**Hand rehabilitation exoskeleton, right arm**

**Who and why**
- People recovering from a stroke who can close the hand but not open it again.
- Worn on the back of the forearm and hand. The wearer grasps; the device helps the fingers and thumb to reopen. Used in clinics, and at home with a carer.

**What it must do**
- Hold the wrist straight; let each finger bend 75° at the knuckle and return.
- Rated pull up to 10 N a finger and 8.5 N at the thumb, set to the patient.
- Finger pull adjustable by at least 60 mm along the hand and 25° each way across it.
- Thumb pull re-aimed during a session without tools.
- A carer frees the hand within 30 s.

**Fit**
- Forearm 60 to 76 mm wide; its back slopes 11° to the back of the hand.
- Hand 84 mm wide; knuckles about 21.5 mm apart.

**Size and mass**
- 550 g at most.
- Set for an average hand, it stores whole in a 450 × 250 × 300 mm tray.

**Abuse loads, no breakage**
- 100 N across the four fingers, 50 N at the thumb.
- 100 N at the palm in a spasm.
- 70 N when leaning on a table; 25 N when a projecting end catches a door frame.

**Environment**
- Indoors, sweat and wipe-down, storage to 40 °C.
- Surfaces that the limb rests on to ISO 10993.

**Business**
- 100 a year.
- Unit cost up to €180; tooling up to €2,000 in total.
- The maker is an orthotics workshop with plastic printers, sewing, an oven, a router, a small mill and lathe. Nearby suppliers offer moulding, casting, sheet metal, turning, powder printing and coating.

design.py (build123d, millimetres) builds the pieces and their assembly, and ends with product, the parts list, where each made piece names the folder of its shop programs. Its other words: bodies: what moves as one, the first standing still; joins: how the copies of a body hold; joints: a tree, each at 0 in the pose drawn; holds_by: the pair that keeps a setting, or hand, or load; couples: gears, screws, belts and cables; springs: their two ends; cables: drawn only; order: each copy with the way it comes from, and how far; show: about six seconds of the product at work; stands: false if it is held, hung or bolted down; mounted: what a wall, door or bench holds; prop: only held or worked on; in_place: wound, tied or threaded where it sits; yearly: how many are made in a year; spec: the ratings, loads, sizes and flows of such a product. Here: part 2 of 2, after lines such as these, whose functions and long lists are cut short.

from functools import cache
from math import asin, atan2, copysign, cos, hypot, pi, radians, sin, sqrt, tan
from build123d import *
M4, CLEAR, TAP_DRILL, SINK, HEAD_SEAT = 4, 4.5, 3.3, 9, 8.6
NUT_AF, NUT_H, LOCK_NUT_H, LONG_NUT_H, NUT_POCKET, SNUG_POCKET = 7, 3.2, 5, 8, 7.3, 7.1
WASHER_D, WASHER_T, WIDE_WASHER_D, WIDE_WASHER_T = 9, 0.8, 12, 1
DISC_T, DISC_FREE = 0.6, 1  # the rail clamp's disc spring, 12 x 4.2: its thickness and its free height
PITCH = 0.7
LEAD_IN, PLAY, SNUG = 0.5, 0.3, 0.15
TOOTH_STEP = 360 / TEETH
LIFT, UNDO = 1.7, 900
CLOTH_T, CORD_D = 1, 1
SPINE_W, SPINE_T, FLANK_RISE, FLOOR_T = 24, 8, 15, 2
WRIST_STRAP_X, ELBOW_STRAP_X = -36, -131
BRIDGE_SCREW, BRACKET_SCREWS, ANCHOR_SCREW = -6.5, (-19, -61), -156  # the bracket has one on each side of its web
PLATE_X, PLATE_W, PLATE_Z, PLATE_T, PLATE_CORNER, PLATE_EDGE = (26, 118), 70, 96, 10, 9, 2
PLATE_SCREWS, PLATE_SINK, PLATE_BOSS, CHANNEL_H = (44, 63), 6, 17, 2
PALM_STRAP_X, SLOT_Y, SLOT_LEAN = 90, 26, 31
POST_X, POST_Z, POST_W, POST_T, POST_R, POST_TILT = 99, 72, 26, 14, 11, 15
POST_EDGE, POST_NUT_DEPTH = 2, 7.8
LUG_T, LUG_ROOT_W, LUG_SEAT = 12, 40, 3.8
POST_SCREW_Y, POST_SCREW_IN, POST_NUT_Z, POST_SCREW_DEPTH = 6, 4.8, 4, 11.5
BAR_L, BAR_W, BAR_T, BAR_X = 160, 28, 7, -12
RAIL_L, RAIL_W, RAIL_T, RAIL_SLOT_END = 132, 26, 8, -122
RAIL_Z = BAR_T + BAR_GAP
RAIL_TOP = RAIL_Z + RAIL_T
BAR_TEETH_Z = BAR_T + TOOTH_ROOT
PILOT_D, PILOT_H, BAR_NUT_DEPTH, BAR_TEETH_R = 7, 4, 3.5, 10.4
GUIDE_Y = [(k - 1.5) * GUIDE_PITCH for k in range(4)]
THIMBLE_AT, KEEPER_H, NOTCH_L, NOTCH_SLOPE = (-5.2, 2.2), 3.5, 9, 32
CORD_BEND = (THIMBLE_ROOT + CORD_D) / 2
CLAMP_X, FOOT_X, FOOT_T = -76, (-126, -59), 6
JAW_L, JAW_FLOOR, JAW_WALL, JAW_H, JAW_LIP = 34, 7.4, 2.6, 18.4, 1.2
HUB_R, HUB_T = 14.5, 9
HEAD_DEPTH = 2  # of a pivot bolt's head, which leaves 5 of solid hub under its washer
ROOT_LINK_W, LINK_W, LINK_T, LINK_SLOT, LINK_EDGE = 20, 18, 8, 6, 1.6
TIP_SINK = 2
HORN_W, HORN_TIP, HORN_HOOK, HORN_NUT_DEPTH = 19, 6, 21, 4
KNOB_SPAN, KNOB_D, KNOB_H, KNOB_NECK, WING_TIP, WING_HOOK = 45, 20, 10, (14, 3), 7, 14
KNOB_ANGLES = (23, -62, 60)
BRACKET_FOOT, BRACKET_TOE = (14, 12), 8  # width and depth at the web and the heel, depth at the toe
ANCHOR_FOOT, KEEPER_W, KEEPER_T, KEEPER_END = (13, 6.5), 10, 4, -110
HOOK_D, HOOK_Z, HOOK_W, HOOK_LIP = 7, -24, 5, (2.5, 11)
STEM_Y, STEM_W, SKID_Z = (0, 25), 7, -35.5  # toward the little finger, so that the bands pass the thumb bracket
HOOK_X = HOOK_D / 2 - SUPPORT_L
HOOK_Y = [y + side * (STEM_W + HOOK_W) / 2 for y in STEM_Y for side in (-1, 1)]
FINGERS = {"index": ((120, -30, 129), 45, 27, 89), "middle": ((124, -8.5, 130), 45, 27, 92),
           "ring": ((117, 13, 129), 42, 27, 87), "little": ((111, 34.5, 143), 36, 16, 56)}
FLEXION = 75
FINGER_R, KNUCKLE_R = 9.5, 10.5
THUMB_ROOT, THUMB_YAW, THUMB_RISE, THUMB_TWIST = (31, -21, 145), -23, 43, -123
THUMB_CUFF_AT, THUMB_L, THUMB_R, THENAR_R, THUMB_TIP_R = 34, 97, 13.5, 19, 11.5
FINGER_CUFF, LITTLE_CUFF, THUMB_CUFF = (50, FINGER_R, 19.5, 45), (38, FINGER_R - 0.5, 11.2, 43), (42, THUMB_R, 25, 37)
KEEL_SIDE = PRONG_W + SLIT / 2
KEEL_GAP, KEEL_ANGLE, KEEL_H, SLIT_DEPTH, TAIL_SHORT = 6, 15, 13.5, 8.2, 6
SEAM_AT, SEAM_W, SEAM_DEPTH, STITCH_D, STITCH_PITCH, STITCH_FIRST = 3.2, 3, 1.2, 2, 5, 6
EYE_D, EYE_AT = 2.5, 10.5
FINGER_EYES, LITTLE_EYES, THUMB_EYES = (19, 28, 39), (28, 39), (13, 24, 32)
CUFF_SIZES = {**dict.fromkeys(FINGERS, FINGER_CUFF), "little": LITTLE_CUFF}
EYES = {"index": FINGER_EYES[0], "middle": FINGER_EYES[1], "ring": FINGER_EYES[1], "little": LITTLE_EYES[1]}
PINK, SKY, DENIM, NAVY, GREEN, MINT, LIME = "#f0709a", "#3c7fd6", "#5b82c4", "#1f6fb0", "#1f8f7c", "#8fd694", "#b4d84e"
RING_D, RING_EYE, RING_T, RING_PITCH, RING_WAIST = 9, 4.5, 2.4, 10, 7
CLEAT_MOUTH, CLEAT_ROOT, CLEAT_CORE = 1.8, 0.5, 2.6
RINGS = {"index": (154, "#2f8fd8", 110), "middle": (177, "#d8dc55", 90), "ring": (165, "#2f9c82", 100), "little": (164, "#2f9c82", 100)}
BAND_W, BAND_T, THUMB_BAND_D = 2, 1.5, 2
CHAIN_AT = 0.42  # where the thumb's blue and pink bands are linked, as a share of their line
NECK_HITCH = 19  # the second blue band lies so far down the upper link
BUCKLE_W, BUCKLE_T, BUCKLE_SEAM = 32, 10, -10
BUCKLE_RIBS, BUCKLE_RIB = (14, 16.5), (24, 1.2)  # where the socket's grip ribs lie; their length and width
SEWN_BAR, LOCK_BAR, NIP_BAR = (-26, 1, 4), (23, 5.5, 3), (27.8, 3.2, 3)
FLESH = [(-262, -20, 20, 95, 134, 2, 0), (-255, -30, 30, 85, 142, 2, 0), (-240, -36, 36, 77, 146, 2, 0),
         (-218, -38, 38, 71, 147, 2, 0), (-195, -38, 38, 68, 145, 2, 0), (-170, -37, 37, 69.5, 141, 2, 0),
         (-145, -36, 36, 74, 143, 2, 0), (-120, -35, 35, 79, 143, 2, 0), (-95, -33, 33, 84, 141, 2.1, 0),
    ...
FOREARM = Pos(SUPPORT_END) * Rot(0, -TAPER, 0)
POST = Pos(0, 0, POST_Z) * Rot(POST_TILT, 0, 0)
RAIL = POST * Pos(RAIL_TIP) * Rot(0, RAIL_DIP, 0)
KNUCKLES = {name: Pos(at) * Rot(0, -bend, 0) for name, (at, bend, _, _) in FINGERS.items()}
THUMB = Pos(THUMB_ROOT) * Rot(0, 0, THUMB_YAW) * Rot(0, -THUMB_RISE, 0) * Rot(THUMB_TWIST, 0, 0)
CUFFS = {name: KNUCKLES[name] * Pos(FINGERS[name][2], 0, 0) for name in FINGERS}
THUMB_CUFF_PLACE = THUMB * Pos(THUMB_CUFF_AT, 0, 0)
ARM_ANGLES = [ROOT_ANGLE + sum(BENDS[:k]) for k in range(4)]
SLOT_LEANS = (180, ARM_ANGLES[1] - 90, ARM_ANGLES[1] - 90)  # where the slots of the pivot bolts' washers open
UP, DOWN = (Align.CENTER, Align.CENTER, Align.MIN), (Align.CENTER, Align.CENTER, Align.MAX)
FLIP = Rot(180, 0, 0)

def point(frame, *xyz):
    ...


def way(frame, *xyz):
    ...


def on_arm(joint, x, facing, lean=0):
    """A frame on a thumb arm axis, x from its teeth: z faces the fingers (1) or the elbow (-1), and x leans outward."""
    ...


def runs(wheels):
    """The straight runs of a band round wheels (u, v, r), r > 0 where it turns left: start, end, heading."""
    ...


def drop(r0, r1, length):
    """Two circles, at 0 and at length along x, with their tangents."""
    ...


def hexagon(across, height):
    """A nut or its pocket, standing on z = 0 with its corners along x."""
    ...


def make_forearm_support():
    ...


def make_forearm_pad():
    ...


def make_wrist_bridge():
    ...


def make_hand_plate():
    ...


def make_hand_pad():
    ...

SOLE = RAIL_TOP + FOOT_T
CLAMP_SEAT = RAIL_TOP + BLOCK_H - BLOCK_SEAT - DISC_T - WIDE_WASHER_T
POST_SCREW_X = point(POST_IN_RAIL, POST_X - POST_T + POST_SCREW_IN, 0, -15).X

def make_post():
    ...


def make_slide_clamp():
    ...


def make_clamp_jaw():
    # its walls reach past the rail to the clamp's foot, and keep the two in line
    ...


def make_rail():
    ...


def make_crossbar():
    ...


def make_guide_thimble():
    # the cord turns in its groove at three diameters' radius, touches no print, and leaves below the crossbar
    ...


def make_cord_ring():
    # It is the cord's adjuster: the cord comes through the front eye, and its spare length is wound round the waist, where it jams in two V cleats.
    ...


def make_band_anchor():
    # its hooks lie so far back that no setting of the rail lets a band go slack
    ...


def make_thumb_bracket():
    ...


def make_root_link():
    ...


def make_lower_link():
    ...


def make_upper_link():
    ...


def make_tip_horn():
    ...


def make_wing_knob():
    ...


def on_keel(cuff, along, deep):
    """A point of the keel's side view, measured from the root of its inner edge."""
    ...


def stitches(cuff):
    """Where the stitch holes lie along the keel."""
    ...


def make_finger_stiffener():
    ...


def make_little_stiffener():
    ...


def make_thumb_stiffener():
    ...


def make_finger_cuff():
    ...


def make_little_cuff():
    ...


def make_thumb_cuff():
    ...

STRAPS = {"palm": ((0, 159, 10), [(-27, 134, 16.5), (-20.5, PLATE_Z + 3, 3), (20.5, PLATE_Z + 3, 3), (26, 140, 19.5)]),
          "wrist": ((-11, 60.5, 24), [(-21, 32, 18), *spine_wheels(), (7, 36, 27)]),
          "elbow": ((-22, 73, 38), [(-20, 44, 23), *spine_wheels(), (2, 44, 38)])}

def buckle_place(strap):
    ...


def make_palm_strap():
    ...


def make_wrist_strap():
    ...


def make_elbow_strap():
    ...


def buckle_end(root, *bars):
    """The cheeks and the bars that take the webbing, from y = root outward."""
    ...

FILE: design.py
def make_buckle_socket():
    mouth, floor, notch = BUCKLE_SEAM + 0.6, 18, 7
    with BuildPart() as socket:
        with Locations((0, mouth, 0)):
            Box(BUCKLE_W, floor - mouth, BUCKLE_T, align=(Align.CENTER, Align.MIN, Align.MIN))
        fillet(socket.edges().filter_by(Axis.Y), 2.5)
        with Locations(*[(0, y, BUCKLE_T) for y in BUCKLE_RIBS]):
            Cylinder(BUCKLE_RIB[1] / 2, BUCKLE_RIB[0], rotation=(0, 90, 0))
        add(buckle_end(floor, LOCK_BAR, NIP_BAR))
        with Locations((0, mouth, BUCKLE_T / 2)):
            Box(BUCKLE_W - 4, floor - mouth - 2, 6.4, align=(Align.CENTER, Align.MIN, Align.CENTER), mode=Mode.SUBTRACT)
        with Locations((BUCKLE_W / 2 + 1, notch, 0), (-BUCKLE_W / 2 - 1, notch, 0)):
            Cylinder(7, BUCKLE_T, align=UP, mode=Mode.SUBTRACT)
    return socket.part


def make_buckle_plug():
    root = BUCKLE_SEAM - 5
    with BuildPart() as plug:
        with Locations((0, root, 0)):
            Box(BUCKLE_W, BUCKLE_SEAM - 0.6 - root, BUCKLE_T, align=(Align.CENTER, Align.MIN, Align.MIN))
        fillet(plug.edges().filter_by(Axis.Y), 2.5)
        add(buckle_end(root, SEWN_BAR))
        with BuildSketch(Plane.XY.offset(2)):
            Polygon((10, root), (12.5, root), (12.5, 0.7), (15.5, 0.7), (15.5, 6), (12, 13), (10, 13), align=None)
            mirror(about=Plane.YZ)
            with Locations((0, root)):
                Rectangle(6, 24, align=(Align.CENTER, Align.MIN))
        extrude(amount=6)
    return plug.part


def band(length, r0, r1, width=BAND_W):
    """A stretched rubber band along z, hooked round r0 at z = 0 and round r1 at its far end."""
    with BuildPart() as loop:
        with BuildSketch(Plane((0, 0, 0), (0, 0, 1), (0, 1, 0))):
            add(drop(r0 + BAND_T, r1 + BAND_T, length))
            add(drop(r0, r1, length), mode=Mode.SUBTRACT)
        extrude(amount=width / 2, both=True)
    return loop.part


def round_band(corners):
    """A stretched band of round section through corners (point, bend radius)."""
    with BuildPart() as loop:
        with BuildLine() as path:
            bends = []
            for (before, _), (at, radius), (after, _) in zip(corners[-1:] + corners, corners, corners[1:] + corners):
                a, b = (before - at).normalized(), (after - at).normalized()
                half = radians(a.get_angle(b)) / 2
                bends.append((at + a * radius / tan(half), at + (a + b).normalized() * (radius / sin(half) - radius), at + b * radius / tan(half)))
            for bend, following in zip(bends, bends[1:]):
                ThreePointArc(*bend)
                Line(bend[2], following[0])
            ThreePointArc(*bends[-1])
        closing = bends[-1][2] - bends[0][0]
        start = Plane(bends[0][0], z_dir=closing)
        with BuildSketch(start) as section:
            Circle(THUMB_BAND_D / 2)
        sweep(path=path.wire())
        extrude(section.sketch, closing.length, dir=closing.normalized())
    return loop.part


def screw(kind, length):
    """An M4 screw; the shank points to -z."""
    with BuildPart() as part:
        Cylinder(M4 / 2, length, align=DOWN)
        chamfer(part.edges().group_by(Axis.Z)[0], 0.4)
        if kind == "ISO4017":
            add(hexagon(NUT_AF, 2.8))
        elif kind == "ISO7045":
            Cylinder(4, 3.1, align=UP)
            fillet(part.edges().group_by(Axis.Z)[-1], 1.7)
            with Locations((0, 0, 3.1)):
                Box(4.4, 1, 1.8, align=DOWN, mode=Mode.SUBTRACT)
                Box(1, 4.4, 1.8, align=DOWN, mode=Mode.SUBTRACT)
        else:
            Cone(M4 / 2, 4.48, 2.48, align=DOWN)
            with Locations((0, 0, -1.8)):
                add(hexagon(2.5, 2), mode=Mode.SUBTRACT)
    return part.part


def make_nut(locking=False):
    with BuildPart() as nut:
        add(hexagon(NUT_AF, NUT_H))
        if locking:
            with Locations((0, 0, NUT_H)):
                Cone(3.3, 2.8, LOCK_NUT_H - NUT_H, align=UP)
        Hole(M4 / 2)
    return nut.part


def make_long_nut():
    with BuildPart() as nut:
        add(hexagon(NUT_AF, LONG_NUT_H))
        Hole(M4 / 2)
    return nut.part


def make_washer(outside, thick):
    with BuildPart() as washer:
        Cylinder(outside / 2, thick, align=UP)
        Hole(2.15)
    return washer.part



def digit(root_r, radius, cuff_at, cuff_w, length, tip_r):
    """A finger or thumb along x, with the ball of its joint at the origin."""
    tip = length - tip_r
    with BuildPart() as flesh:
        with BuildSketch():
            with BuildLine():
                (ball, neck, _), = runs([(0, 0, -root_r), (cuff_at - 1, radius, 0)])
                RadiusArc((-root_r, 0), ball, root_r)
                end = min(cuff_at + cuff_w, tip - 2)
                Polyline(ball, neck, (end, radius))
                (_, nail, _), = runs([(end, radius, 0), (tip, 0, -tip_r)])
                Line((end, radius), nail)
                RadiusArc(nail, (length, 0), tip_r)
                Line((length, 0), (-root_r, 0))
            make_face()
        revolve(axis=Axis.X)
    return flesh.part


@cache
def make_finger_form(name):
    _, _, cuff_at, length = FINGERS[name]
    return digit(KNUCKLE_R, FINGER_R, cuff_at, CUFF_SIZES[name][0], length, FINGER_R - 0.5)


@cache
def make_thumb_form():
    return digit(THENAR_R, THUMB_R, THUMB_CUFF_AT, THUMB_CUFF[0], THUMB_L, THUMB_TIP_R)


def make_arm_form():
    with BuildPart() as arm:
        for x, y0, y1, z0, z1, full, rise in FLESH:
            outline = []
            for k in range(20):
                c, s = cos(k * pi / 10), sin(k * pi / 10)
                r = (abs(c) ** full + abs(s) ** full) ** (-1 / full)
                y = (y0 + y1) / 2 + (y1 - y0) / 2 * r * c
                outline.append((y, (z0 + z1) / 2 + (z1 - z0) / 2 * r * s + rise * y * (1 + r * s) / 2))
            with BuildSketch(Plane.YZ.offset(x)):
                with BuildLine():
                    Spline(*outline, periodic=True)
                make_face()
        loft()
        for name in FINGERS:
            add(KNUCKLES[name] * make_finger_form(name), mode=Mode.SUBTRACT)
        add(THUMB * make_thumb_form(), mode=Mode.SUBTRACT)
    return arm.part


# ---------------------------------------------------------------- rigging

def aimed(start, end, across):
    """A frame at start with z toward end, and y as near to across as it can be."""
    z = (end - start).normalized()
    return Plane(start, Vector(across).cross(z), z).location


def keel_eye(place, cuff, y, along, deep=EYE_AT):
    x, z = on_keel(cuff, along, deep)
    return point(place, x, y, z)


def on_thimble(y, angle):
    """The cord's middle on the thimble at y, so many degrees up from its front."""
    return point(RAIL, THIMBLE_AT[0] + CORD_BEND * cos(radians(angle)), y, THIMBLE_AT[1] + CORD_BEND * sin(radians(angle)))


RING_RIM = RING_PITCH + (RING_D + RING_EYE) / 4
LINES = {}
for k, name in enumerate(FINGERS):
    guide, hook = on_thimble(GUIDE_Y[k], -90), point(FOREARM, HOOK_X, HOOK_Y[k], HOOK_Z)
    ahead = (guide - hook).normalized()
    ring_place = Plane(guide - ahead * RINGS[name][0], ahead, ahead.cross(Vector(0, 1, 0))).location
    LINES[name] = {"hook": hook, "ahead": ahead, "ring": ring_place, "rim": point(ring_place, -RING_RIM, 0, 0)}

HORN = on_arm(3, 0, 1, ARM_ANGLES[3])
NECK = on_arm(3, 0, 1, ARM_ANGLES[2]) * Pos(-NECK_HITCH, 0, HUB_T - LINK_T / 2)
KNOBS = [on_arm(k, HUB_T + WIDE_WASHER_T, 1, KNOB_ANGLES[k]) for k in range(3)]
BOLT_HEADS = [on_arm(k, HEAD_DEPTH - HUB_T, 1, lean) for k, lean in enumerate(SLOT_LEANS)]

ARM_AXIS = way(FOREARM, 1, 0, 0)
HORN_SEAT, WING_SEAT = point(HORN, HORN_HOOK, 0, LINK_T / 2 - HUB_T), point(KNOBS[1], -WING_HOOK, 0, KNOB_NECK[1] - THUMB_BAND_D / 2)
LOWER_EYE, MIDDLE_EYE, UPPER_EYE = [keel_eye(THUMB_CUFF_PLACE, THUMB_CUFF, 0, along) for along in THUMB_EYES]
CHAIN = aimed(WING_SEAT + (LOWER_EYE - WING_SEAT) * CHAIN_AT, LOWER_EYE, way(KNOBS[1], 0, 1, 0))


def through_keel(along):
    """Corners of a band that comes over the thumb keel's edge, goes through one of its eyes, and leaves over the edge again."""
    half, edge = KEEL_SIDE + 1.6, (along - 1, KEEL_H + 2)
    return [(keel_eye(THUMB_CUFF_PLACE, THUMB_CUFF, *at), 1.5) for at in ((half, *edge), (half, along), (-half, along), (-half, *edge))]


def make_thumb_band():
    # hooked over the horn
    seat = aimed(HORN_SEAT, HORN_SEAT + way(HORN, 1, 0, 0), UPPER_EYE - HORN_SEAT)
    return round_band([(point(seat, x, -6.6, 0), 6) for x in (-6.6, 6.6)] + through_keel(THUMB_EYES[2]))


def make_neck_band():
    # hitched round the upper link, below its hub
    y, z = LINK_W / 2 + THUMB_BAND_D / 2, LINK_T / 2 + THUMB_BAND_D / 2
    return round_band([(point(NECK, 0, *at), 2.5) for at in ((-y, z), (-y, -z), (y, -z), (y, z))] + through_keel(THUMB_EYES[1]))


def make_wing_band():
    # hooked behind a wing of the lower knob; it is slipped off before that knob is turned
    y, under = KNOB_D / 2 - 2.5, KNOB_NECK[1] - THUMB_BAND_D / 2
    wing = [(point(KNOBS[1], -WING_HOOK, *at), 2) for at in ((-y, KNOB_H + 1), (-y, under), (y, under), (y, KNOB_H + 1))]
    return round_band(wing + [(point(CHAIN, 0, side * 2.2, 3), 2) for side in (1, -1)])


def make_chain_band():
    # from the wing band's bight to the keel
    return round_band([(point(CHAIN, side * 2.2, 0, 1), 2) for side in (1, -1)] + through_keel(THUMB_EYES[0]))


def strand(d, colour, body, frame, *spots, stuff="rubber"):
    """A limp band, thread or knot that lies through spots of a frame."""
    at = [point(frame, *spot) for spot in spots]
    ways = [(b - a).normalized() for a, b in zip(at[:1] + at, at[1:] + at[-1:])]
    return {"d": d, "finish": f"{colour} {stuff}", "through": [[body, p, w] for p, w in zip(at, ways)]}


def knot(x, radius, turns):
    """Spots of a band that is wound round a line along x."""
    return [(x - k / 2, radius * cos(k * pi / 2), radius * sin(k * pi / 2)) for k in range(4 * turns + 1)]


def thumb_tie():
    """The green tie that gathers the two blue bands, of the same latex-free cord."""
    eyes, seats = (MIDDLE_EYE + UPPER_EYE) / 2, (HORN_SEAT + NECK.position) / 2
    return strand(2, MINT, "thumb", Plane(eyes, seats - eyes, (seats - eyes).cross(Vector(0, 0, 1))).location, *knot(20, 9, 2))


def seams():
    """The black thread in the grooves of each keel."""
    worn = [*[(name, CUFFS[name], CUFF_SIZES[name]) for name in FINGERS], ("thumb", THUMB_CUFF_PLACE, THUMB_CUFF)]
    return [strand(SEAM_DEPTH, "black", name, place, *[(x, side * (KEEL_SIDE - SEAM_DEPTH / 2), z) for x, z in (on_keel(cuff, stitches(cuff)[k], SEAM_AT) for k in (0, -1))], stuff="plastic")
            for name, place, cuff in worn for side in (1, -1)]


def spare_bands():
    """Further latex-free bands hang knotted at the index and middle rings, to be hooked on for more pull."""
    index, middle = ("index ring", LINES["index"]["ring"]), ("middle ring", LINES["middle"]["ring"])
    return [strand(1.5, PINK, *index, *knot(-14, 4.5, 2)),
            strand(2, PINK, *index, (-13, 0, 1), (-24, 1, 2), (-34, -6, 0), (-36, -19, -2), (-28, -31, -3), (-26, -20, -1), (-21, -8, 0), (-12, -1, 0)),
            strand(1.5, PINK, *index, (-23, 8, 2), (-17, -3, 6), (-10, -14, 1), (-3, -13, -1), (-7, -2, 0)),
            strand(1.5, NAVY, *index, (-24, 0, -2), (-38, -5, -4), (-51, -17, -4), (-52, -33, -4), (-40, -47, -4), (-26, -46, -4), (-28, -31, -3)),
            strand(1.5, GREEN, *middle, *knot(-14, 5.5, 2)),
            strand(1.5, GREEN, *middle, (-13, 2, 0), (-12, 15, -2), (-6, 29, -5), (9, 26, -6), (23, 5, -6), (22, -13, -6), (6, -12, -4), (-10, -2, 0)),
            strand(2, LIME, *middle, (-14, -3, 3), (-25, 2, 5), (-31, 15, 4), (-31, 29, 4))]


def cord_length(name, flexion):
    """From the keel's eye to the crossbar's guide, with the knuckle bent so far."""
    at, _, cuff_at, _ = FINGERS[name]
    eye = keel_eye(Pos(at) * Rot(0, -flexion, 0) * Pos(cuff_at, 0, 0), CUFF_SIZES[name], 0, EYES[name])
    return (eye - on_thimble(GUIDE_Y[list(FINGERS).index(name)], 0)).length


def finger_cord(name):
    """From its knot at the keel round the thimble, and back under the crossbar to its ring."""
    y, line = GUIDE_Y[list(FINGERS).index(name)], LINES[name]
    eye, landing = keel_eye(CUFFS[name], CUFF_SIZES[name], 0, EYES[name], KEEL_H), on_thimble(y, 25)
    down = (landing - eye).normalized()
    return {"d": CORD_D, "finish": "black plastic", "through": [
        [name, eye, down], ["crossbar", landing, down], ["crossbar", on_thimble(y, -30), way(RAIL, -0.5, 0, -0.87)],
        ["crossbar", on_thimble(y, -90), -line["ahead"]], [f"{name} ring", point(line["ring"], RING_D / 2, 0, 0), -line["ahead"]]]}


def cord_ends(name):
    """The cord's loop through the keel with its knot and tail, and its turns in the ring's cleats."""
    x, z = on_keel(CUFF_SIZES[name], EYES[name], EYE_AT)
    side, back, waist = KEEL_SIDE + CORD_D / 2, EYE_AT - KEEL_H - CORD_D, -RING_PITCH / 2
    wound = [(waist + 0.3 * k - 1.2, (CLEAT_CORE / 2 + CORD_D) * sin(k * pi / 2), (RING_T + CORD_D) / 2 * cos(k * pi / 2)) for k in range(9)]
    return [strand(CORD_D, "black", name, CUFFS[name] * Pos(x, 0, z) * Rot(0, KEEL_ANGLE, 0), (0, 0, back), (0, side, back / 2), (0, side - 1, 0), (0, 1 - side, 0),
                   (0, -side, back / 2), (0, 0, back), (1, -1, back - 2), (-1, 0, back - 2), (3, -1, back - 6), (10, -2, back - 18), stuff="plastic"),
            strand(CORD_D, "black", f"{name} ring", LINES[name]["ring"], (RING_D / 2, 0, 0), (RING_D / 2, 0, -RING_T / 2 - CORD_D / 2), (0, 0, 0), *wound, stuff="plastic")]


def toothed(name, on, moves, at, axis, turn, lock, *teeth):
    """A joint with face teeth: undo its screw, lift the teeth clear, turn."""
    return {"name": name, "type": "turn-slide", "on": on, "moves": moves, "at": at, "axis": axis,
            "range": {"slide": [0, LIFT], "turn": turn}, "after": {lock: UNDO, f"{name}.slide": LIFT}, "holds_by": teeth}


def lock(name, on, at, axis):
    return {"name": name, "type": "screw", "on": on, "moves": name, "at": at, "axis": axis, "pitch": PITCH, "range": [0, UNDO]}


def copies(name, *numbers):
    return [f"{name}-{k}" for k in numbers]


def put(what, side, travel=30):
    return {"put": [what] if isinstance(what, str) else what, "from": side, "travel": travel}


def group(name, first, *steps):
    return {"group": name, "steps": [{"put": [first]}, *steps]}


def knob_steps(k):
    return [put(f"Wide washer-{k}", ARM_AXIS, 16), group(f"knob {k}", f"Wing knob-{k}", put(f"Long nut-{k}", ARM_AXIS)), put(f"@knob {k}", ARM_AXIS, 16)]


def bolt_steps(k):
    return [put(f"Wide washer-{k + 3}", way(BOLT_HEADS[k - 1], 1, 0, 0)), put(f"Pivot bolt-{k}", -ARM_AXIS, 45)]


if __name__ == "__main__":
    sunk, short, medium, long = screw("ISO10642", 16), screw("ISO7045", 8), screw("ISO7045", 16), screw("ISO7045", 20)
    bolt, nut, lock_nut, long_nut = screw("ISO4017", 25), make_nut(), make_nut(True), make_long_nut()
    washer, wide_washer = make_washer(WASHER_D, WASHER_T), make_washer(WIDE_WASHER_D, WIDE_WASHER_T)
    knob, thimble, ring = make_wing_knob(), make_guide_thimble(), make_cord_ring()
    finger_stiffener, finger_cuff = make_finger_stiffener(), make_finger_cuff()
    socket, plug = make_buckle_socket(), make_buckle_plug()
    straps = {"palm": Pos(PALM_STRAP_X, 0, 0), "wrist": FOREARM * Pos(WRIST_STRAP_X, 0, 0), "elbow": FOREARM * Pos(ELBOW_STRAP_X, 0, 0)}
    bands = {name: aimed(line["hook"], line["rim"], (0, 1, 0)) * band((line["rim"] - line["hook"]).length, HOOK_D / 2 + 0.2, 1.6) for name, line in LINES.items()}
    post_axis = POST * Plane((POST_X, 0, 0), (0, 0, 1), (1, 0, 0)).location
    foot_seats = [RAIL * Pos(POST_SCREW_X, y, SOLE + POST_NUT_Z) for y in (-POST_SCREW_Y, POST_SCREW_Y)]
    clamp_seat = RAIL * Pos(CLAMP_X, 0, CLAMP_SEAT)
    nut_seats = [RAIL * Pos(CLAMP_X, 0, RAIL_Z - JAW_FLOOR + NUT_H) * Rot(0, 0, 90), RAIL * Pos(BAR_X, 0, BAR_NUT_DEPTH), HORN * Pos(0, 0, HORN_NUT_DEPTH - HUB_T)]
    bracket_seats = [FOREARM * Pos(x, 0, -SPINE_T - deep) * FLIP for x, deep in zip(BRACKET_SCREWS, (BRACKET_TOE, BRACKET_FOOT[1]))]
    bridge_seats = [FOREARM * Pos(BRIDGE_SCREW, 0, -SPINE_T) * FLIP, *[Pos(x, 0, PLATE_Z + PLATE_T - PLATE_SINK) for x in PLATE_SCREWS]]
    anchor_seats = [FOREARM * Pos(ANCHOR_SCREW, 0, FLOOR_T - SPINE_T), FOREARM * Pos(ANCHOR_SCREW, 0, -SPINE_T - ANCHOR_FOOT[1]) * FLIP]
    assembly = Compound(children=[
        FOREARM * make_forearm_support(),  # Forearm support-1
        FOREARM * make_forearm_pad(),  # Forearm pad-1
        Location() * make_wrist_bridge(),  # Wrist bridge-1
        Location() * make_hand_plate(),  # Hand plate-1
        Pos(0, 0, PLATE_Z + PLATE_T) * make_hand_pad(),  # Hand pad-1
        FOREARM * make_thumb_bracket(),  # Thumb bracket-1
        FOREARM * make_band_anchor(),  # Band anchor-1
        bracket_seats[0] * Pos(0, 0, WIDE_WASHER_T) * medium,  # Bracket screw-1
        bracket_seats[1] * Pos(0, 0, WIDE_WASHER_T) * long,  # Heel screw-1
        *[seat * Pos(0, 0, WIDE_WASHER_T) * short for seat in bridge_seats],  # Bridge screw
        anchor_seats[0] * Pos(0, 0, WASHER_T) * medium,  # Anchor screw-1
        anchor_seats[1] * Pos(0, 0, WASHER_T) * lock_nut,  # Lock nut-1
        *[seat * washer for seat in anchor_seats],  # Washer
        POST * make_post(),  # Post-1
        post_axis * Pos(0, 0, LUG_T - LUG_SEAT) * washer,  # Washer-3
        post_axis * Pos(0, 0, LUG_T - LUG_SEAT + WASHER_T) * long,  # Post screw-1
        post_axis * Pos(0, 0, POST_NUT_DEPTH - POST_T) * FLIP * nut,  # Nut-1

        *[RAIL * Pos(POST_SCREW_X, y, RAIL_TOP + PLAY) * FLIP * sunk for y in (-POST_SCREW_Y, POST_SCREW_Y)],  # Countersunk screw
        *[seat * Pos(0, 0, WASHER_T) * lock_nut for seat in foot_seats],  # Lock nut
        RAIL * make_slide_clamp(),  # Slide clamp-1
        RAIL * Pos(CLAMP_X, 0, RAIL_Z - JAW_FLOOR) * make_clamp_jaw(),  # Clamp jaw-1
        clamp_seat * Pos(0, 0, WIDE_WASHER_T) * make_washer(WIDE_WASHER_D, DISC_T),  # Disc spring-1
        clamp_seat * Pos(0, 0, WIDE_WASHER_T + DISC_T) * screw("ISO7045", 25),  # Clamp screw-1
        nut_seats[0] * FLIP * nut,  # Nut-2
        RAIL * Pos(0, 0, RAIL_Z) * make_rail(),  # Rail-1
        RAIL * make_crossbar(),  # Crossbar-1
        RAIL * Pos(BAR_X, 0, RAIL_TOP) * washer,  # Washer-4
        RAIL * Pos(BAR_X, 0, RAIL_TOP + WASHER_T) * medium,  # Crossbar screw-1
        nut_seats[1] * FLIP * nut,  # Nut-3
        *[seat * washer for seat in foot_seats],  # Washer
        *[RAIL * Pos(THIMBLE_AT[0], y, THIMBLE_AT[1]) * Rot(90, 0, 0) * thimble for y in GUIDE_Y],  # Guide thimble
        on_arm(0, 0, -1, ARM_ANGLES[0]) * make_root_link(),  # Root link-1
        on_arm(1, 0, 1, ARM_ANGLES[1]) * make_lower_link(),  # Lower link-1
        on_arm(2, 0, -1, ARM_ANGLES[2]) * make_upper_link(),  # Upper link-1
        HORN * make_tip_horn(),  # Tip horn-1
        *[head * FLIP * bolt for head in BOLT_HEADS],  # Pivot bolt
        *[on_arm(k, HUB_T, 1) * wide_washer for k in range(3)],  # Wide washer
        *[head * wide_washer for head in BOLT_HEADS],  # Wide washer
        post_axis * Pos(0, 0, POST_NUT_DEPTH - POST_T) * wide_washer,  # Wide washer-7
        *[seat * wide_washer for seat in (*bracket_seats, *bridge_seats, clamp_seat, *nut_seats)],  # Wide washer
        *[place * knob for place in KNOBS],  # Wing knob
        *[place * long_nut for place in KNOBS],  # Long nut
        on_arm(3, HUB_T - TIP_SINK, 1) * sunk,  # Tip screw-1
        nut_seats[2] * FLIP * nut,  # Nut-4
        *[CUFFS[name] * finger_stiffener for name in ("index", "middle", "ring")],  # Finger stiffener
        *[CUFFS[name] * finger_cuff for name in ("index", "middle", "ring")],  # Finger cuff
        CUFFS["little"] * make_little_stiffener(),  # Little stiffener-1
        CUFFS["little"] * make_little_cuff(),  # Little cuff-1
        THUMB_CUFF_PLACE * make_thumb_stiffener(),  # Thumb stiffener-1
        THUMB_CUFF_PLACE * make_thumb_cuff(),  # Thumb cuff-1
        straps["palm"] * make_palm_strap(),  # Palm strap-1
        straps["wrist"] * make_wrist_strap(),  # Wrist strap-1
        straps["elbow"] * make_elbow_strap(),  # Elbow strap-1
        *[place * buckle_place(name) * socket for name, place in straps.items()],  # Buckle socket
        *[place * buckle_place(name) * plug for name, place in straps.items()],  # Buckle plug
        *[line["ring"] * ring for line in LINES.values()],  # Cord ring
        bands["index"],  # Index band-1
        bands["middle"],  # Middle band-1
        bands["ring"],  # Ring band-1
        bands["little"],  # Little band-1
        Location() * make_thumb_band(),  # Thumb band-1
        Location() * make_neck_band(),  # Neck band-1
        Location() * make_wing_band(),  # Wing band-1
        Location() * make_chain_band(),  # Chain band-1
        Location() * make_arm_form(),  # Arm form-1
        KNUCKLES["index"] * make_finger_form("index"),  # Index form-1
        KNUCKLES["middle"] * make_finger_form("middle"),  # Middle form-1
        KNUCKLES["ring"] * make_finger_form("ring"),  # Ring form-1
        KNUCKLES["little"] * make_finger_form("little"),  # Little form-1
        THUMB * make_thumb_form(),  # Thumb form-1
    ])

WHITE, BLUE, AMBER, BLACK, SKIN = "white plastic", "#2b9be6 plastic", "#d9a03c plastic", "#1a1a1c plastic", "#e9bfa3 plastic"
# PLA is the stiffer and stronger filament; the slide holds by friction, so the two pieces under its screw are PETG, which creeps less.
MADE = {("PLA", WHITE): ["Forearm support", "Hand plate", "Rail", "Root link", "Lower link", "Upper link", "Tip horn", "Wing knob", "Cord ring"],
        ("PLA", BLUE): ["Thumb bracket", "Band anchor", "Post", "Crossbar", "Finger stiffener", "Little stiffener", "Thumb stiffener"],
        ("PETG", WHITE): ["Slide clamp", "Clamp jaw"],
        ("foam", AMBER): ["Forearm pad", "Hand pad"],
        ("fabric", BLACK): ["Finger cuff", "Little cuff", "Thumb cuff", "Palm strap", "Wrist strap", "Elbow strap"],
        ("aluminium 6061-T6", "aluminium"): ["Wrist bridge"], ("brass C360", "brass"): ["Guide thimble"]}
STANDARD = {"Bracket screw": "ISO7045 M4x16", "Heel screw": "ISO7045 M4x20", "Bridge screw": "ISO7045 M4x8", "Anchor screw": "ISO7045 M4x16",
            "Countersunk screw": "ISO10642 M4x16", "Post screw": "ISO7045 M4x20", "Clamp screw": "ISO7045 M4x25", "Crossbar screw": "ISO7045 M4x16",
            "Pivot bolt": "ISO4017 M4x25", "Tip screw": "ISO10642 M4x16", "Nut": "ISO4032 M4", "Lock nut": "ISO10511 M4", "Washer": "ISO7089 M4"}
THUMB_BANDS = {"Thumb band": (130, SKY, 0.8), "Neck band": (120, SKY, 0.7), "Wing band": (50, DENIM, 0.3), "Chain band": (60, PINK, 0.4)}  # flat length, colour, grams
FORMS = [f"{name.title()} form" for name in ("arm", *FINGERS, "thumb")]
WORN = {**{name: (f"{name.title()} form-1", f"Finger cuff-{k + 1}", f"Finger stiffener-{k + 1}") for k, name in enumerate(("index", "middle", "ring"))},
        **{name: (f"{name.title()} form-1", f"{name.title()} cuff-1", f"{name.title()} stiffener-1") for name in ("little", "thumb")}}
DOWN_ARM, KEY_WAY, UP_RAIL, FAR_SIDE = way(FOREARM, 0, 0, -1), way(FOREARM, -1, 0, -1), way(RAIL, 0, 0, 1), way(RAIL, 0, 1, 0)
AXES = [on_arm(k, 0, 1).position for k in range(4)]
PAYOUT = {name: round((cord_length(name, FLEXION) - cord_length(name, 0)) / FLEXION, 2) for name in FINGERS}  # mm of cord a degree, on average
GRASP = {**{name: FLEXION - 2 - bend for name, (_, bend, _, _) in FINGERS.items()}, "thumb": 35}
RELEASE = {**{name: -bend for name, (_, bend, _, _) in FINGERS.items()}, "thumb": -8}
LOCKS = ["post screw", "crossbar screw", "root knob", "lower knob", "middle knob", "tip screw"]
RESET = {"A1 post": 1, "A3 crossbar": 1, "A4 root": 1, "A5 lower": -1, "A6 middle": -2, "A7 horn": -1}
FINGER_LOAD, THUMB_LOAD = 100, 50  # proof loads in newtons; the rating is 10 for each finger and 8.5 for the thumb
WRIST_LOAD = 100  # a flexor spasm, at the palm strap
LEAN_LOAD, KNOCK_LOAD = 70, 25  # the wearer leans on a table; the thumb arm's tip catches on a door frame
POST_AT, CLAMP_AT, BAR_AT, GUIDE_AT = point(POST, POST_X, 0, 0), point(RAIL, CLAMP_X, 0, RAIL_TOP), point(RAIL, BAR_X, 0, BAR_TEETH_Z), point(RAIL, THIMBLE_AT[0], 0, THIMBLE_AT[1])
BAND_WAY = LINES["middle"]["ahead"]
CORD_EYE = keel_eye(CUFFS["middle"], FINGER_CUFF, 0, EYES["middle"])
CORD_WAY = (on_thimble(GUIDE_Y[1], 0) - CORD_EYE).normalized()
GUIDE_PULL = -CORD_WAY - BAND_WAY  # both runs of the cord

product = {
    "name": "Hand rehabilitation exoskeleton",
    "yearly": 100,
    "pieces": {
        **{name: {"folder": name.lower().replace(" ", "_"), "material": material, "finish": finish} for (material, finish), names in MADE.items() for name in names},
        **{name: {"bought": size, "finish": "stainless steel"} for name, size in STANDARD.items()},
        "Wide washer": {"bought": "ISO 7093 large washer M4, 12 x 4.3 x 1", "material": "stainless steel 304", "finish": "stainless steel", "grams": 0.8},
        # The clamp screw presses it all but flat, and it is drawn so; after 0.1 of set in the plastic it still gives 480 of its 625 N
        "Disc spring": {"bought": f"disc spring {WIDE_WASHER_D} x 4.2 x {DISC_T}, free height {DISC_FREE}, to EN 16983, hardened, pre-set flat, zinc flake coated",
                        "material": "spring steel", "finish": "zinc steel", "grams": 0.5},
        "Long nut": {"bought": f"hexagon spacer nut M4 x {LONG_NUT_H}, {NUT_AF} across flats, tapped through", "material": "stainless steel 304", "finish": "stainless steel", "grams": 1.9,
                     "threads": [{"male": False, "d": M4, "pitch": PITCH, "from": [0, 0, 0], "to": [0, 0, LONG_NUT_H]}]},
        **{name: {"bought": "side-release buckle with ladder lock for 25 mm webbing", "material": "acetal (POM)", "finish": "#2a2a2e plastic", "grams": 4} for name in ("Buckle socket", "Buckle plug")},
        **{f"{name.title()} band": {"bought": f"latex-free band of synthetic polyisoprene, {flat} x {BAND_W} x {BAND_T} (flat length, width, thickness)", "material": "rubber IR", "finish": f"{colour} plastic", "grams": 0.5}
           for name, (_, colour, flat) in RINGS.items()},
        **{name: {"bought": f"latex-free round cord of synthetic polyisoprene, {THUMB_BAND_D} mm, knotted into a loop of {flat} flat length", "material": "rubber IR", "finish": f"{colour} plastic", "grams": grams}
           for name, (flat, colour, grams) in THUMB_BANDS.items()},
        **{name: {"bought": "jointed hand and forearm form, standing for the wearer", "prop": True, "material": "silicone", "finish": SKIN} for name in FORMS}},
    "bodies": {
        "base": ["Forearm support-1"],
        "post": ["Post-1", "Slide clamp-1", "Clamp jaw-1", "Clamp screw-1", "Disc spring-1", *copies("Wide washer", 7, 13, 14), *copies("Washer", 5, 6),
                 *copies("Countersunk screw", 1, 2), *copies("Lock nut", 2, 3), *copies("Nut", 1, 2)],
        "post screw": ["Post screw-1", "Washer-3"],
        "rail": ["Rail-1"],
        "crossbar": ["Crossbar-1", "Nut-3", "Wide washer-15", *copies("Guide thimble", 1, 2, 3, 4)],
        "crossbar screw": ["Crossbar screw-1", "Washer-4"],
        "root link": ["Root link-1"],
        "lower link": ["Lower link-1", *copies("Pivot bolt", 2, 3), *copies("Wide washer", 5, 6)],
        "upper link": ["Upper link-1"],
        "horn": ["Tip horn-1", "Nut-4", "Wide washer-16"],
        "tip screw": ["Tip screw-1"],
        **{f"{name} knob": [f"Wing knob-{k + 1}", f"Long nut-{k + 1}", f"Wide washer-{k + 1}"] for k, name in enumerate(("root", "lower", "middle"))},
        **{name: list(worn) for name, worn in WORN.items()},
        **{f"{name} ring": [f"Cord ring-{k + 1}"] for k, name in enumerate(FINGERS)}},
    "joins": [
        ["Forearm pad-1", "Forearm support-1", "glue"], ["Hand pad-1", "Hand plate-1", "glue"],
        # Thimbles, nuts and bolt heads lie in pockets that take their load; cyanoacrylate keeps them there.
        *[[f"Guide thimble-{k + 1}", "Crossbar-1", "glue"] for k in range(4)],
        *[[f"Long nut-{k + 1}", f"Wing knob-{k + 1}", "glue"] for k in range(3)],
        ["Nut-1", "Post-1", "glue"], ["Nut-2", "Clamp jaw-1", "glue"], ["Nut-3", "Crossbar-1", "glue"], ["Nut-4", "Tip horn-1", "glue"],
        ["Pivot bolt-1", "Thumb bracket-1", "glue"], ["Pivot bolt-2", "Lower link-1", "glue"], ["Pivot bolt-3", "Lower link-1", "glue"],
        *[join for form, cuff, stay in WORN.values() for join in ([cuff, stay, "sew"], [cuff, form, "rests"])],
        # A strap is stitched round its plug's bar; the socket's ladder lock grips the other end by friction
        *[[f"{name.title()} strap-1", f"Buckle {half}-{k + 1}", how] for k, name in enumerate(STRAPS) for half, how in (("plug", "sew"), ("socket", "linked"))],
        # The straps aren't knotted: the palm strap is threaded through the plate's slots, the wrist strap through the channel under the thumb bracket,
        # and the elbow strap through that under the band anchor's keeper. No buckle passes these, so an open strap stays on
        ["Palm strap-1", "Hand plate-1", "tie"], ["Wrist strap-1", "Forearm support-1", "tie"], ["Elbow strap-1", "Forearm support-1", "tie"],
        ["Arm form-1", "Forearm pad-1", "rests"], ["Arm form-1", "Hand pad-1", "rests"]],
    "joints": [
        toothed("A1 post", "base", "post", POST_AT, (-1, 0, 0), [-15, 45], "post screw", "Post-1", "Hand plate-1"),
        lock("post screw", "post", POST_AT, (1, 0, 0)),
        {"name": "A2 rail", "type": "slide", "on": "post", "moves": "rail", "at": CLAMP_AT, "axis": way(RAIL, 1, 0, 0),
         "range": [CLAMP_X + JAW_L / 2 + BAR_W, CLAMP_X - RAIL_SLOT_END], "holds_by": ["Clamp jaw-1", "Rail-1"]},
        toothed("A3 crossbar", "rail", "crossbar", BAR_AT, -UP_RAIL, [-45, 45], "crossbar screw", "Crossbar-1", "Rail-1"),
        lock("crossbar screw", "crossbar", BAR_AT, UP_RAIL),
        toothed("A4 root", "base", "root link", AXES[0], ARM_AXIS, [-15, 165], "root knob", "Root link-1", "Thumb bracket-1"),
        lock("root knob", "base", AXES[0], ARM_AXIS),
        toothed("A5 lower", "root link", "lower link", AXES[1], -ARM_AXIS, [-150, 30], "lower knob", "Lower link-1", "Root link-1"),
        lock("lower knob", "lower link", AXES[1], ARM_AXIS),
        toothed("A6 middle", "lower link", "upper link", AXES[2], ARM_AXIS, [-45, 135], "middle knob", "Upper link-1", "Lower link-1"),
        lock("middle knob", "lower link", AXES[2], ARM_AXIS),
        toothed("A7 horn", "upper link", "horn", AXES[3], -ARM_AXIS, [-15, 165], "tip screw", "Tip horn-1", "Upper link-1"),
        lock("tip screw", "horn", AXES[3], ARM_AXIS),
        # The digits' joints are the wearer's own, one hinge for each
        *[{"name": name, "type": "hinge", "on": "base", "moves": name, "at": at, "axis": (0, -1, 0), "range": [-bend, FLEXION - bend], "holds_by": "hand"}
          for name, (at, bend, _, _) in FINGERS.items()],
        {"name": "thumb", "type": "hinge", "on": "base", "moves": "thumb", "at": THUMB_ROOT, "axis": (0, 0, 1), "range": [-10, 50], "holds_by": "hand"},
        # A ring has no guide: it hangs on the straight line between its taut cord and its band
        *[{"name": f"{name} ring", "type": "slide", "on": "base", "moves": f"{name} ring", "at": line["ring"].position, "axis": line["ahead"],
           "range": [-PAYOUT[name] * FINGERS[name][1], PAYOUT[name] * (FLEXION - FINGERS[name][1])]} for name, line in LINES.items()]],
    # A cord's lever about its knuckle is about 60 mm with the finger bent. With it straight, the lever is 16 to 28 mm, and 36 to 54 with the rail drawn in.
    # The rail is run out only for a longer hand, whose keels move out with it; a stiff finger gets the keel's outer eye, which adds up to 28 mm.
    "couples": [{"follows": f"{name} ring", "drive": name, "cable": True, "ratio": PAYOUT[name]} for name in FINGERS],
    # A finger's band pulls about 4 N with the finger straight and 6 to 7 N with it bent; over the rail's whole range it stays between about 1.5 and 9 N.
    # The thumb's bands together pull 3 to 8.5 N.
    "springs": [
        *[{"copy": f"{name.title()} band-1", "from": ["base", line["hook"]], "to": [f"{name} ring", line["rim"]]} for name, line in LINES.items()],
        {"copy": "Thumb band-1", "from": ["horn", HORN_SEAT], "to": ["thumb", UPPER_EYE]},
        {"copy": "Neck band-1", "from": ["upper link", NECK.position], "to": ["thumb", MIDDLE_EYE]},
        # These two are chained, and stretch as one spring between the wing and the keel.
        *[{"copy": copy, "from": ["lower knob", WING_SEAT], "to": ["thumb", LOWER_EYE]} for copy in ("Wing band-1", "Chain band-1")]],
    # Nothing is electric. The four finger cords are braided nylon, break at 200 N or more, and are cut with 80 to spare.
    "cables": [*[finger_cord(name) for name in FINGERS], *[end for name in FINGERS for end in cord_ends(name)], *seams(), thumb_tie(), *spare_bands()],
    # Screws in the bridge get threadlocker. Screws are tightened to 0.5 N m, which puts 6 MPa under a wide washer and 13 under a plain one
    # or a countersunk head; a wing knob wrung to 1.5 N m puts 19 MPa under its two wide washers. Every nut bears on a washer, and every washer on solid print.
    "order": [
        {"put": ["Forearm support-1"]},
        put("Wrist bridge-1", -DOWN_ARM), put("Wide washer-10", DOWN_ARM), put("Bridge screw-1", DOWN_ARM),
        group("bracket", "Thumb bracket-1", *bolt_steps(1)),
        put("@bracket", KEY_WAY), put(copies("Wide washer", 8, 9), DOWN_ARM), put(["Bracket screw-1", "Heel screw-1"], DOWN_ARM),
        put("Band anchor-1", KEY_WAY), put("Washer-1", -DOWN_ARM), put("Anchor screw-1", -DOWN_ARM), put("Washer-2", DOWN_ARM), put("Lock nut-1", DOWN_ARM),
        put("Hand plate-1", (0, 0, 1), 50), put(copies("Wide washer", 11, 12), (0, 0, 1)), put(copies("Bridge screw", 2, 3), (0, 0, 1)),
        group("post", "Post-1", put("Wide washer-7", way(POST, 0, 0, 1)), put("Nut-1", (-1, 0, 0)),
              put(copies("Washer", 5, 6), way(RAIL, -1, 0, 0)), put(copies("Lock nut", 2, 3), way(RAIL, -1, 0, 0)),
              put("Slide clamp-1", way(POST, 0, 0, -1)), put(copies("Countersunk screw", 1, 2), -UP_RAIL)),
        {"put": ["@post"], "path": [(-3, 0, 0), -40 * UP_RAIL]}, put("Washer-3", (1, 0, 0)), put("Post screw-1", (1, 0, 0)),
        group("outrigger", "Crossbar-1", put(copies("Guide thimble", 1, 2, 3, 4), -UP_RAIL), put("Wide washer-15", way(RAIL, -1, 0, 0)), put("Nut-3", -UP_RAIL),
              put("Rail-1", UP_RAIL), put("Washer-4", UP_RAIL), put("Crossbar screw-1", UP_RAIL)),
        put("@outrigger", -UP_RAIL),
        put("Wide washer-13", FAR_SIDE), put("Disc spring-1", FAR_SIDE),
        group("jaw", "Clamp jaw-1", put("Wide washer-14", FAR_SIDE), put("Nut-2", -UP_RAIL)), put("@jaw", -UP_RAIL), put("Clamp screw-1", UP_RAIL),
        put("Root link-1", ARM_AXIS, 15), *knob_steps(1),
        group("lower link", "Lower link-1", *bolt_steps(2), *bolt_steps(3)), put("@lower link", -ARM_AXIS), *knob_steps(2),
        put("Upper link-1", ARM_AXIS), *knob_steps(3),
        group("horn", "Tip horn-1", put("Wide washer-16", way(HORN, -1, 0, 0)), put("Nut-4", -ARM_AXIS)), put("@horn", -ARM_AXIS), put("Tip screw-1", ARM_AXIS),
        put("Forearm pad-1", -DOWN_ARM), put("Hand pad-1", (0, 0, 1)),
        {"put": [f"{name}-1" for name in FORMS], "path": [(0, 0, 30), (0, 150, 0)]},
        *[step for k, name in enumerate(STRAPS) for step in (
            put([f"Buckle socket-{k + 1}", f"Buckle plug-{k + 1}"], (0.3, 0, 1)), {"put": [f"{name.title()} strap-1"], "in_place": "threaded"})],
        *[step for name, place in {**CUFFS, "thumb": THUMB}.items() for step in (
            group(f"{name} cuff", WORN[name][2], put(WORN[name][1], way(place, 0, 0, 1), 40)), put(f"@{name} cuff", way(place, 1, 0, 0), 80))],
        # Each cord is knotted to its keel, threaded round its thimble and cleated on its ring.
        put(copies("Cord ring", 1, 2, 3, 4), (0, 0, -1)),
        {"put": [f"{name.title()} band-1" for name in FINGERS], "in_place": "tied"},
        *[{"put": [f"{name}-1"], "in_place": "tied"} for name in THUMB_BANDS]],
    "show": [{"move": GRASP, "seconds": 0.8}, {"move": RELEASE, "seconds": 1},
             {"move": dict.fromkeys(LOCKS, UNDO), "seconds": 0.4}, {"move": {f"{name}.slide": LIFT for name in RESET}, "seconds": 0.15},
             {"move": {"A2 rail": -20, **{f"{name}.turn": steps * TOOTH_STEP for name, steps in RESET.items()}}, "seconds": 1.1},
             {"move": {f"{name}.slide": 0 for name in RESET}, "seconds": 0.15}, {"move": dict.fromkeys(LOCKS, 0), "seconds": 0.4},
             {"move": GRASP, "seconds": 1}, {"move": RELEASE, "seconds": 1}],
    # Nothing is bolted down: the wearer's forearm carries the support by its two straps
    "stands": False, "mounted": ["Forearm support-1"],
    "spec": {
        "grams": 370,
        "loads": [{"on": "Crossbar-1", "newtons": round(FINGER_LOAD * GUIDE_PULL.length), "at": GUIDE_AT, "way": GUIDE_PULL.normalized()},
                  {"on": "Band anchor-1", "newtons": FINGER_LOAD, "at": LINES["middle"]["hook"], "way": BAND_WAY},
                  {"on": "Tip horn-1", "newtons": THUMB_LOAD / 2, "at": HORN_SEAT, "way": (UPPER_EYE - HORN_SEAT).normalized()},
                  {"on": "Wing knob-2", "newtons": THUMB_LOAD / 2, "at": WING_SEAT, "way": (LOWER_EYE - WING_SEAT).normalized()},
                  {"on": "Finger stiffener-2", "newtons": FINGER_LOAD / 4, "at": CORD_EYE, "way": CORD_WAY},
                  {"on": "Hand plate-1", "newtons": WRIST_LOAD, "at": (PALM_STRAP_X, 0, PLATE_Z), "way": (0, 0, 1)},
                  {"on": "Crossbar-1", "newtons": LEAN_LOAD, "at": point(RAIL, BAR_X, 0, 0), "way": UP_RAIL},
                  {"on": "Band anchor-1", "newtons": LEAN_LOAD, "at": point(FOREARM, HOOK_X, STEM_Y[1], SKID_Z), "way": UP_RAIL},
                  {"on": "Tip horn-1", "newtons": KNOCK_LOAD, "at": HORN_SEAT, "way": -ARM_AXIS}]}}
